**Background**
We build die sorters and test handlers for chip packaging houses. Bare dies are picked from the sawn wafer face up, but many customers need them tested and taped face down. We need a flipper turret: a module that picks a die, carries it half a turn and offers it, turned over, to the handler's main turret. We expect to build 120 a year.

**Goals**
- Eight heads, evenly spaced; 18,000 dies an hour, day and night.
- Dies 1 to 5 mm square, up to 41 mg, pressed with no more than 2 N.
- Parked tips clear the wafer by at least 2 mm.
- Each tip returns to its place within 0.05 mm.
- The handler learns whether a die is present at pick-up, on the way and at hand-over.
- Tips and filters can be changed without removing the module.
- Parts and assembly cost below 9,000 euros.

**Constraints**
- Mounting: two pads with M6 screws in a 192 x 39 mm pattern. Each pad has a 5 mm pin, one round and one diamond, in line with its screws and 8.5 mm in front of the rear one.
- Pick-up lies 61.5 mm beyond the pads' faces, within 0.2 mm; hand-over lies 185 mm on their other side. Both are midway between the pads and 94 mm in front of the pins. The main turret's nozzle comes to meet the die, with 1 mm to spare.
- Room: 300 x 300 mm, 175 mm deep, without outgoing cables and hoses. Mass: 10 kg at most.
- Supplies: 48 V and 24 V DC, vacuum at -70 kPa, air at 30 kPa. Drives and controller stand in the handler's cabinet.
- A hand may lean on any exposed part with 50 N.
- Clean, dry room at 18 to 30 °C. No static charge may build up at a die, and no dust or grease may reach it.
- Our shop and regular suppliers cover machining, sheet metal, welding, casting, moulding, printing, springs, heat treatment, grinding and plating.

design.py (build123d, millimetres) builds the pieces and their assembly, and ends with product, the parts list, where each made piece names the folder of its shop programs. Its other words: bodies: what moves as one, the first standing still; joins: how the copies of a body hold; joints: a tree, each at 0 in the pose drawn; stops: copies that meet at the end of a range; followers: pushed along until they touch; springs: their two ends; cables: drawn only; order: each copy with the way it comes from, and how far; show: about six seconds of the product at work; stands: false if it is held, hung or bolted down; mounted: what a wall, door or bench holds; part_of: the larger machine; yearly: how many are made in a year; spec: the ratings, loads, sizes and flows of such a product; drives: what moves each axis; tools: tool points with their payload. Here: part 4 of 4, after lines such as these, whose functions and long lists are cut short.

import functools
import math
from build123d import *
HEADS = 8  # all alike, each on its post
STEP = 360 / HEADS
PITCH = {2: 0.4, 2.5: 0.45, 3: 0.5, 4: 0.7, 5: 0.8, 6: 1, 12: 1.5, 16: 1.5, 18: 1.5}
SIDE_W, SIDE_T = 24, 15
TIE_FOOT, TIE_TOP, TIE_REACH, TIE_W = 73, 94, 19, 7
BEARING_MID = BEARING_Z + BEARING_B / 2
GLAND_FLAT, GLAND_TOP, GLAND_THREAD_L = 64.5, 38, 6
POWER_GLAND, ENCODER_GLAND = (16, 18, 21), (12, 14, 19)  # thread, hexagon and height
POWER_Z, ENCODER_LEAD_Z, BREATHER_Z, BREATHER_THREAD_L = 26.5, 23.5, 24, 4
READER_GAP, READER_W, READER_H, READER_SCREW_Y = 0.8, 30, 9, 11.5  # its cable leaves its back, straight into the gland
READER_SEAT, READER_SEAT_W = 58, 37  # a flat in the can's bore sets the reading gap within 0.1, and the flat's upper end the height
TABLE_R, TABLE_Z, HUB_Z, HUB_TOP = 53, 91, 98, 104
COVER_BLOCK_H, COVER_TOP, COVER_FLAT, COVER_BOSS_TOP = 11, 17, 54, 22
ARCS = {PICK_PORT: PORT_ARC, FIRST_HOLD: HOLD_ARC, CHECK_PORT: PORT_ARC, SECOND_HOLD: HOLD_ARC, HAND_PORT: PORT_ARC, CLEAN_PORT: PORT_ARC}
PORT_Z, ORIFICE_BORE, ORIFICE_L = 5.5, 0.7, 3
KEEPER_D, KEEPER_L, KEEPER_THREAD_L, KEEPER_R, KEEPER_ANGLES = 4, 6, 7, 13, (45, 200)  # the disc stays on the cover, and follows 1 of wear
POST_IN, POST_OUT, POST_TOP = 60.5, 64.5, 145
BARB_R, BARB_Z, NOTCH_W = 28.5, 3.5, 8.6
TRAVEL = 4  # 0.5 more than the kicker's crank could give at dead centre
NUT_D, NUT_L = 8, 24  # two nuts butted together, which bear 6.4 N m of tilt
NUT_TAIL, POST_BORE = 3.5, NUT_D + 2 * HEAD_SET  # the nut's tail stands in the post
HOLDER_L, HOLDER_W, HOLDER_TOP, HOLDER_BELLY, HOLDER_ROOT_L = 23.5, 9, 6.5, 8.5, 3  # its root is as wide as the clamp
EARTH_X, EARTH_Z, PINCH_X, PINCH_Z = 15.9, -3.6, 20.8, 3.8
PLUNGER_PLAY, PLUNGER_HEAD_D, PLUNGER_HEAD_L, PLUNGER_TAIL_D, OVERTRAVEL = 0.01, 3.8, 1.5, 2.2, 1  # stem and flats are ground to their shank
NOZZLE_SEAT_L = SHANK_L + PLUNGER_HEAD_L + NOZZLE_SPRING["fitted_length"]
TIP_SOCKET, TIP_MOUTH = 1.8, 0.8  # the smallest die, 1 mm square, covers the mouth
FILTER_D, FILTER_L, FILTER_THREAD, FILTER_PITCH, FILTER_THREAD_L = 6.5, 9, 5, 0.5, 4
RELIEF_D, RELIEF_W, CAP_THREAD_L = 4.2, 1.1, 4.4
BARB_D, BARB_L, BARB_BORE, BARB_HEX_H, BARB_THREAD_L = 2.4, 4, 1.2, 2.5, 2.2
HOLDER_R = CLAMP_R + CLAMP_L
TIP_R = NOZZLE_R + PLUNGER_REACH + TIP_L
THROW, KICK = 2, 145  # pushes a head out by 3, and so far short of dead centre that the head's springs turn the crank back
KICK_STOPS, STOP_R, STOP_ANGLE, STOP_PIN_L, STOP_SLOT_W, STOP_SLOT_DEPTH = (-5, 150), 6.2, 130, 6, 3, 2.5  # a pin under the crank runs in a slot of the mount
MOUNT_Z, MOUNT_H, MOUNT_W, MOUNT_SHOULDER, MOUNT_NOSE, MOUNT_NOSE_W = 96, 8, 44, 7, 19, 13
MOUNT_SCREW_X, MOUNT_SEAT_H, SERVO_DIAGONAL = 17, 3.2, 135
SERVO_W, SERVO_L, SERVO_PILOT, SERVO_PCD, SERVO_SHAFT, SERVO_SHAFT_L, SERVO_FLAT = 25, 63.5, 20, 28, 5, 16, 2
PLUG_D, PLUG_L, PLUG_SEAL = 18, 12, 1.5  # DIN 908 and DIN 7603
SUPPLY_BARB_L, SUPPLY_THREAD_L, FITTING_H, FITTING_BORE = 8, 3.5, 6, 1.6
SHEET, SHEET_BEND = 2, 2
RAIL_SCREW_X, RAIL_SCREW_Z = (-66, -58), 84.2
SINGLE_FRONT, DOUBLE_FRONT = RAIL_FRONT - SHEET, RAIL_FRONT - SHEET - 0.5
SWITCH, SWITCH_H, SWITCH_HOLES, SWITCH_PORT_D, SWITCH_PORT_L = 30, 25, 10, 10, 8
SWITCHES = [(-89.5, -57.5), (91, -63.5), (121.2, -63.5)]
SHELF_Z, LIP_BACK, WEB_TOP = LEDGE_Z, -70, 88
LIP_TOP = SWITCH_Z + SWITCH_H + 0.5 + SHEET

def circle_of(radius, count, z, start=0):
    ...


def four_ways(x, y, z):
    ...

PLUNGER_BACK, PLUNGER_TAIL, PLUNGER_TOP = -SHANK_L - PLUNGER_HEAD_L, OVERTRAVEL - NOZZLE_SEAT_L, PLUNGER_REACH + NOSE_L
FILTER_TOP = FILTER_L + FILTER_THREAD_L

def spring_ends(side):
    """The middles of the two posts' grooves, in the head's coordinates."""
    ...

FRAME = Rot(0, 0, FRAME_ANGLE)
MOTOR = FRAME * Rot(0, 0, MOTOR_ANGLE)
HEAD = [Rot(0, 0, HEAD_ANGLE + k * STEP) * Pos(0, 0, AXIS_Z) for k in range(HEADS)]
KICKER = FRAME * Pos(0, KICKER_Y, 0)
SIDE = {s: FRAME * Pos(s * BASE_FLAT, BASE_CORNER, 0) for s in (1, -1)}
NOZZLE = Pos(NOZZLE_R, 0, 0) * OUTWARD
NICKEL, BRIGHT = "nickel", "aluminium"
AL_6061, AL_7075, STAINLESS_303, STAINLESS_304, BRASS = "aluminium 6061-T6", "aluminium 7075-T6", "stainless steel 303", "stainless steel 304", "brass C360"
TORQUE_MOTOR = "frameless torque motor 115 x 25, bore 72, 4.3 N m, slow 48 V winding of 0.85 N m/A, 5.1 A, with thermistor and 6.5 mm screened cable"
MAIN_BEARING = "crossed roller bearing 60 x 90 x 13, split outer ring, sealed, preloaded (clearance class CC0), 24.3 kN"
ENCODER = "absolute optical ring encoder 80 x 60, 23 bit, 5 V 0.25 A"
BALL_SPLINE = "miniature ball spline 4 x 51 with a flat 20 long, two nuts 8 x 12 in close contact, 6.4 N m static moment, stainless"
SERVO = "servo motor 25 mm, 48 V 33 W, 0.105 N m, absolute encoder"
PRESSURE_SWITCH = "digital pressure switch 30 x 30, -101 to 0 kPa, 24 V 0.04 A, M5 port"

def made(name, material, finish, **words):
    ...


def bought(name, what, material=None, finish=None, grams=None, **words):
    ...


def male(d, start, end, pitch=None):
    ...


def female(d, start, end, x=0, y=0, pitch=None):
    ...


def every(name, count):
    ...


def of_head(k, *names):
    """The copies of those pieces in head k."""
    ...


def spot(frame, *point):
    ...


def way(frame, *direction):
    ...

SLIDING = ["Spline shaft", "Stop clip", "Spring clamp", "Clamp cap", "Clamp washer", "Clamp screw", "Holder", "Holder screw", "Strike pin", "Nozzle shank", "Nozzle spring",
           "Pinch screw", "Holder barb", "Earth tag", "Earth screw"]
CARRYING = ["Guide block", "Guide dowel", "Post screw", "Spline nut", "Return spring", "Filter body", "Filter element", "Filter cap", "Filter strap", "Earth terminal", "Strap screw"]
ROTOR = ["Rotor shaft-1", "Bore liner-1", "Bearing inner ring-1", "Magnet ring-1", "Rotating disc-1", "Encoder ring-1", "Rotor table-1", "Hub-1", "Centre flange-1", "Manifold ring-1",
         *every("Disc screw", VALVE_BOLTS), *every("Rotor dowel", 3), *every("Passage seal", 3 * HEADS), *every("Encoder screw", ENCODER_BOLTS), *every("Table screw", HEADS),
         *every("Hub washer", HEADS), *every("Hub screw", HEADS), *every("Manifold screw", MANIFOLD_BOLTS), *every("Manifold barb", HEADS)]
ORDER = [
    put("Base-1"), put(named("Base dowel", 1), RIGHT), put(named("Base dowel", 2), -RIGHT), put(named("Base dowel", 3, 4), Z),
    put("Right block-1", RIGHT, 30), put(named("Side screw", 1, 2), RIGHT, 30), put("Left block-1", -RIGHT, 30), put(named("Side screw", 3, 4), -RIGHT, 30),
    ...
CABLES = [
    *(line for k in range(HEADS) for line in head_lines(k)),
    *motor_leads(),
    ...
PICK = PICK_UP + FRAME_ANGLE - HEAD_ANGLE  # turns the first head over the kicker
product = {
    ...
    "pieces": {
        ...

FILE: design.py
        **made("Spring post", STAINLESS_303, "stainless steel"), **made("Return spring", STAINLESS_304, "stainless steel"),
        **made("Filter body", BRASS, NICKEL, threads=[male(FILTER_THREAD, FILTER_L + RELIEF_W, FILTER_TOP, FILTER_PITCH)]),
        **made("Filter cap", BRASS, NICKEL, threads=[female(FILTER_THREAD, 0, CAP_THREAD_L, pitch=FILTER_PITCH)]),
        **made("Filter strap", STAINLESS_304, "stainless steel", flexible=True),
        **made("Kicker mount", AL_6061, NICKEL), **made("Kicker crank", STAINLESS_303, "stainless steel"), **made("Valve block", AL_6061, NICKEL),
        **made("Switch rail", STAINLESS_304, "stainless steel"), **made("Single bracket", STAINLESS_304, "stainless steel"), **made("Double bracket", STAINLESS_304, "stainless steel"),
        **made("Nut plate", STAINLESS_303, "stainless steel"),
        **{name: {"bought": f"ISO4762 {size}", "finish": "stainless steel"} for size, names in {
            "M2x3": ["Earth screw"], "M2x8": ["Clamp screw", "Pinch screw"], "M2x10": ["Valve screw"], "M2.5x5": ["Strap screw"], "M2.5x8": ["Post screw"], "M2.5x10": ["Encoder screw"],
            "M3x6": ["Switch screw", "Niche screw"], "M3x8": ["Tie arm screw", "Mount screw", "Crank screw", "Rail screw", "Socket screw", "Bracket screw"],
            "M3x10": ["Manifold screw", "Servo screw", "Cover screw"], "M3x12": ["Read head screw"], "M3x40": ["Shelf screw"], "M4x8": ["Clip screw", "Cable plate screw", "Foot screw"],
            "M4x12": ["Hub screw"], "M4x20": ["Table screw"], "M4x30": ["Block screw"], "M4x65": ["Tie screw"], "M5x25": ["Side screw"]}.items() for name in names},
        **bought("Plate screw", "ISO4762 M5x20", finish="blackened steel"),
        **bought("Bearing screw", "ISO10642 M3x10"), **bought("Disc screw", "ISO10642 M3x10"), **bought("Holder screw", "ISO4026 M2x4", finish="stainless steel"),
        **bought("Clamp washer", "ISO7089 M2"), **bought("Rail washer", "ISO7089 M3"), **bought("Hub washer", "ISO7089 M4"), **bought("Stop clip", "DIN6799 3.2"),
        **bought("Gallery plug", "ISO4026 M5x5", finish="stainless steel"), **bought("Stop pin", "ISO2338 2.5x6"),
        **bought("Keeper screw", "shoulder screw 4 x 6, M3, 12.9", "alloy steel 12.9", "blackened steel", 1.7, threads=[male(3, -1.5, -KEEPER_THREAD_L)]),
        **bought("Grease nipple", "grease nipple M4, flush funnel type, hexagon 5", "steel", "zinc steel", 0.7, threads=[male(4, 0, -4)]),
        **bought("Breather", "breather M5, sintered bronze 20 um, hexagon 8", "brass and sintered bronze", "brass", 2.2, threads=[male(5, 0, -BREATHER_THREAD_L)]),
        **bought("Sensing orifice", "orifice insert 1.6 x 3, bore 0.7, press-in", "brass", "brass", 0.04),
        **bought("Earth ring", "shaft earthing ring 15 x 28 x 5, carbon fibres in aluminium, press-in", "aluminium and carbon fibre", BRIGHT, 5),
        **bought("Base dowel", "ISO2338 4x16"), **bought("Can dowel", "ISO2338 4x10"), **bought("Rotor dowel", "ISO2338 2.5x8"), **bought("Guide dowel", "ISO2338 2.5x6"),
        **bought("Strike pin", "hardened dowel pin 3 m6 x 10, steel, ISO 8734", "hardened steel", "ground steel", 0.55),
        **bought("Stem seal", "ORING 4.2x1"), **bought("Passage seal", "ORING 4x1"),
        **bought("Bearing outer ring", MAIN_BEARING, "bearing steel", "ground steel", 173), **bought("Bearing inner ring", MAIN_BEARING, "bearing steel", "ground steel", 127),
        **bought("Stator stack", TORQUE_MOTOR, "laminated silicon steel", "steel", 548.6), **bought("Stator windings", TORQUE_MOTOR, "copper, potted", "copper", 370),
        **bought("Stator leads", TORQUE_MOTOR, "copper wire in ptfe", "white plastic", 0.04), **bought("Magnet ring", TORQUE_MOTOR, "steel ring with neodymium magnets", NICKEL, 367),
        **bought("Encoder ring", ENCODER, "stainless steel", "ground steel", 130),
        **bought("Read head", ENCODER, "aluminium", "black", 10, threads=[
            {"male": False, "d": 3, "pitch": PITCH[3], "from": [READER_SEAT, s * READER_SCREW_Y, 0], "to": [READER_SEAT - 7, s * READER_SCREW_Y, 0]} for s in (1, -1)]),
        **bought("Spline nut", BALL_SPLINE, "hardened stainless steel", "ground steel", 6.4), **bought("Spline shaft", BALL_SPLINE, "hardened stainless steel", "ground steel", 4.7),
        **bought("Servo case", SERVO, "aluminium, steel and copper", "black", 160, threads=[female(3, 0, -7, p.X, p.Y) for p in circle_of(SERVO_PCD / 2, 2, 0, SERVO_DIAGONAL)]),
        **bought("Servo shaft", SERVO, "steel", "ground steel", 5),
        **bought("Kicker roller", "miniature cam follower 6 x 4, M3 stud, hexagon socket 1.5", "hardened steel", "ground steel", 1.3, threads=[male(3, 0, -5.5)]),
        **bought("Power gland", "brass cable gland M16 x 1.5, cable 5 to 9 mm, IP68", "nickel-plated brass", NICKEL, 26, threads=[male(POWER_GLAND[0], 0, -GLAND_THREAD_L)]),
        **bought("Encoder gland", "brass cable gland M12 x 1.5, cable 3 to 6.5 mm, IP68", "nickel-plated brass", NICKEL, 15, threads=[male(ENCODER_GLAND[0], 0, -GLAND_THREAD_L)]),
        **bought("Port tee", "barb tee M5 with gasket, swivelling, for 4 x 2.5 tube", "nickel-plated brass", NICKEL, 3.3, threads=[male(5, 0, -SUPPLY_THREAD_L)]),
        **bought("Port elbow", "barb elbow M5 with gasket, swivelling, for 4 x 2.5 tube", "nickel-plated brass", NICKEL, 3.1, threads=[male(5, 0, -SUPPLY_THREAD_L)]),
        **{name: piece for n in ("Port barb", "Block barb", "Switch barb") for name, piece in bought(n, "barb fitting M5 with gasket, for 4 x 2.5 tube", "nickel-plated brass", NICKEL, 1.6, threads=[male(5, 0, -SUPPLY_THREAD_L)]).items()},
        **{name: piece for n in ("Manifold barb", "Holder barb") for name, piece in bought(n, "barb fitting M3 with gasket, for 3 x 2 tube", "nickel-plated brass", NICKEL, 0.5, threads=[male(3, 0, -BARB_THREAD_L)]).items()},
        **bought("Earth tag", "crimp tag M2, sleeved", "tinned copper", "black", 0.1), **bought("Earth terminal", "ring terminal M2.5, sleeved", "tinned copper", "black", 0.2),
        **bought("Earth eyelet", "crimp ring terminal M3, bare, 0.5-1 mm2, DIN 46234", "tinned copper", "zinc steel", 0.5),
        **bought("Filter element", "filter disc 4.4 x 2, PVA foam, 30 um", "foam", "white plastic", 0.01),  # drawn as its cap squeezes it
        **bought("Supply filter", "filter tube 15 x 12 x 10.5, PVA foam, 30 um", "foam", "white plastic", 0.2),  # drawn as the plug squeezes it onto the bowl's floor
        **bought("Plug seal", "flat sealing ring DIN 7603 18 x 22 x 1.5, copper, for M18", "copper", "copper", 1.6),
        **bought("Filter plug", "screw plug DIN908 M18x1.5, steel, hexagon socket 8", "steel", "zinc steel", 31.8, threads=[male(PLUG_D, -2.25, -PLUG_L)]),
        **bought("Solenoid valve", "3/2 solenoid valve 10 mm, manifold type with gasket, for vacuum, C 0.15 dm3/(s bar), 24 V 1 W", "PBT and steel", "black plastic", 11),
        **bought("Switch case", PRESSURE_SWITCH, "PBT", "white plastic", 38, threads=[
            female(5, -SWITCH_PORT_L, 6 - SWITCH_PORT_L), *(female(3, 0, 6, x, y) for x, y, _ in four_ways(SWITCH_HOLES, SWITCH_HOLES, 0))]),
        **bought("Switch bezel", PRESSURE_SWITCH, "PC", "#1f7fd6 plastic", 0.3), **bought("Switch display", PRESSURE_SWITCH, "glass", "#4d5a5c plastic", 0.7),
        **bought("Arrow key", PRESSURE_SWITCH, "PC", "#8c959c plastic", 0.1), **bought("Set key", PRESSURE_SWITCH, "PC", "#1f7fd6 plastic", 0.1),
        **bought("Cable clip", "nylon P-clip 7 mm, 10 wide, M4, black", "pa6", "black plastic", 0.7, flexible=True),
        **bought("Lead clip", "nylon P-clip 4 mm, 6.4 wide, M3, heat-stabilised", "pa66", "black plastic", 0.2, flexible=True),
        **bought("Cable tie", "cable tie 2.5 x 100, nylon, 80 N", "pa66", "white plastic", 0.3, flexible=True),
        **bought("Loom plug", "keyed crimp plug, 2 x 3 poles at 4.2 mm, 13 A, for 0.75 mm2", "PA6 and tinned copper", "black plastic", 8),
        **bought("Kicker plug", "keyed crimp plug, 2 x 5 poles at 3 mm, 7 A", "PA6 and tinned copper", "black plastic", 4),
        **bought("Valve plug", "keyed crimp plug, 2 x 6 poles at 3 mm, 5 A", "PA6 and tinned copper", "black plastic", 5),
        **bought("Encoder plug", "keyed crimp plug, screened, 2 x 3 poles at 3 mm, 5 A", "PA6 and tinned copper", "black plastic", 3),
        **bought("Sensor socket", "keyed sensor socket, 8 x 2 A, screw mount", "PA6 and tinned copper", "#e8641a plastic", 2)},
    "bodies": {
        "frame": ["Base-1"],
        "turret": [*ROTOR, *(copy for k in range(HEADS) for copy in of_head(k, *CARRYING) + of_head(k, "Spring post")[::2])],
        **{f"head {k + 1}": of_head(k, *SLIDING) + of_head(k, "Spring post")[1::2] for k in range(HEADS)},
        **{f"nozzle {k + 1}": of_head(k, "Nozzle plunger", "Tip") for k in range(HEADS)},
        "kicker": ["Servo shaft-1", "Kicker crank-1", "Stop pin-1", "Crank screw-1", "Kicker roller-1"]},
    "joins": [  # every screw in the motor, on the turret, on the kicker and on the brackets is also set with medium threadlocker
        ["Stator stack-1", "Motor can-1", "glue"], ["Magnet ring-1", "Rotor shaft-1", "glue"], ["Gallery plug-1", "Valve block-1", "glue"],
        ["Bore liner-1", "Rotor shaft-1", "press"], ["Earth ring-1", "Rear cover-1", "press"], ["Stop pin-1", "Kicker crank-1", "press"],
        ["Rotor shaft-1", "Rotor table-1", "press"], ["Centre flange-1", "Manifold ring-1", "press"],
        *([stem, "Rear cover-1", "glue"] for stem in every("Supply stem", len(ARCS))), *([orifice, tee, "press"] for orifice, tee in zip(every("Sensing orifice", 3), every("Port tee", 3))),
        *([pin, "Hub-1", "press"] for pin in every("Guide dowel", 2 * HEADS)),
        *([pin, "Base-1", "press"] for pin in every("Base dowel", 4)), *([pin, "Motor can-1", "press"] for pin in every("Can dowel", 2)),
        ["Rotor dowel-1", "Rotor shaft-1", "press"], ["Rotor dowel-2", "Rotor shaft-1", "press"], ["Rotor dowel-3", "Rotor table-1", "press"],
        *(join for k in range(HEADS) for join in (
            [*of_head(k, "Spline nut", "Guide block"), "glue"], [*of_head(k, "Strike pin", "Holder"), "press"],
            [*of_head(k, "Holder", "Nozzle shank"), "clamp"], [*of_head(k, "Tip", "Nozzle plunger"), "press"], [*of_head(k, "Filter strap", "Filter body"), "clamp"],
            *([post, *of_head(k, carrier), "glue"] for post, carrier in zip(of_head(k, "Spring post"), 2 * ["Guide block", "Spring clamp"]))))],
    "joints": [
        {"name": "index", "type": "hinge", "on": "frame", "moves": "turret", "at": [0, 0, BEARING_MID], "axis": [0, 0, 1]},
        {"name": "kick", "type": "hinge", "on": "frame", "moves": "kicker", "at": spot(KICKER, 0, 0, MOUNT_Z), "axis": [0, 0, 1], "range": list(KICK_STOPS)},
        *({"name": f"slide {k + 1}", "type": "slide", "on": "turret", "moves": f"head {k + 1}", "at": spot(HEAD[k], POST_OUT - NUT_TAIL + NUT_L / 2, 0, 0),
           "axis": way(HEAD[k], 1, 0, 0), "range": [0, TRAVEL]} for k in range(HEADS)),
        *({"name": f"overtravel {k + 1}", "type": "slide", "on": f"head {k + 1}", "moves": f"nozzle {k + 1}", "at": spot(HEAD[k], HOLDER_R + PINCH_X, 0, 0),
           "axis": way(HEAD[k], -1, 0, 0), "range": [0, OVERTRAVEL]} for k in range(HEADS))],
    "stops": [
        *({"joint": "kick", "at": end, "between": ["Stop pin-1", "Kicker mount-1"]} for end in KICK_STOPS),
        *({"joint": f"{joint} {k + 1}", "at": end, "between": of_head(k, *pair)} for k in range(HEADS) for joint, end, *pair in (
            ("slide", 0, "Spring clamp", "Guide block"), ("slide", TRAVEL, "Stop clip", "Spline nut"),
            ("overtravel", 0, "Nozzle plunger", "Nozzle shank"), ("overtravel", OVERTRAVEL, "Nozzle plunger", "Holder")))],
    "followers": [{"joint": f"slide {k + 1}", "between": [*of_head(k, "Strike pin"), "Kicker roller-1"], "toward": -1} for k in range(HEADS)],
    "springs": [
        *({"copy": copy, "from": ["turret", spot(HEAD[k], *spring_ends(s)[0])], "to": [f"head {k + 1}", spot(HEAD[k], *spring_ends(s)[1])]}
          for k in range(HEADS) for s, copy in zip((1, -1), of_head(k, "Return spring"))),
        *({"copy": f"Nozzle spring-{k + 1}", "from": [f"head {k + 1}", spot(HEAD[k] * NOZZLE, 0, 0, -NOZZLE_SEAT_L)], "to": [f"nozzle {k + 1}", spot(HEAD[k] * NOZZLE, 0, 0, PLUNGER_BACK)]}
          for k in range(HEADS))],
    "cables": CABLES,
    "drives": [
        {"joint": "index", "by": ["Stator stack-1", "Magnet ring-1"], "rated": 4.3, "peak": 8, "speed": 1500, "brake": False},
        {"joint": "kick", "by": ["Servo case-1", "Servo shaft-1"], "rated": 0.105, "peak": 0.26, "speed": 9000, "brake": False}],
    "tools": [{"on": f"Tip-{k + 1}", "at": spot(HEAD[k], TIP_R, 0, 0), "payload_kg": 0.000041} for k in range(HEADS)],
    "order": ORDER,
    "show": [move for n in range(HEADS // 2 + 1) for move in (
        {"move": {"index": PICK + n * STEP}, "seconds": 0.6}, {"move": {"kick": KICK}, "seconds": 0.35}, {"move": {"kick": 0}, "seconds": 0.35})],
    "stands": False,
    "mounted": ["Right block-1", "Left block-1"],
    "spec": {
        "grams": 8500,  # an estimate
        "volts": 48,
        "mates": [["Right block-1", "M6"], ["Left block-1", "M6"]],
        "loads": [
            {"joint": "index", "newton_metres": 8},
            {"on": "Holder-1", "newtons": 50, "way": [0, 0, -1], "at": spot(HEAD[0], HOLDER_R + PINCH_X, 0, HOLDER_TOP)},  # a hand, here and below
            {"on": "Double bracket-1", "newtons": 50, "way": [0, 0, -1], "at": spot(FRAME, SWITCHES[2][0], LIP_BACK - 5, LIP_TOP)},
            {"on": "Single bracket-1", "newtons": 50, "way": way(FRAME, 0, 1, 0), "at": spot(FRAME, SWITCHES[0][0], SINGLE_FRONT, RAIL_SCREW_Z)},
            {"on": "Tie arm-1", "newtons": 50, "way": way(FRAME, 0, 1, 0), "at": spot(SIDE[1], SIDE_W + TIE_REACH - 2, -SHEET, TIE_TOP - TIE_W / 2)}],
        "flows": [
            {"of": "air", "bar": 0.7, "in": spot(MOTOR, 0, COVER_FLAT - 6, PORT_Z), "out": spot(Rot(0, 0, 3 * STEP), BARB_R + 2, 0, HUB_TOP + BARB_Z), "open": {"index": PICK - STEP},
             "shut": {"index": PICK + 2 * STEP}, "bore": 1},
            {"of": "air", "bar": 0.7, "in": spot(HEAD[0], HOLDER_R + PINCH_X, -HOLDER_W / 2 - 2, 0), "out": spot(HEAD[0], TIP_R - 0.5, 0, 0), "bore": TIP_MOUTH}]},
}
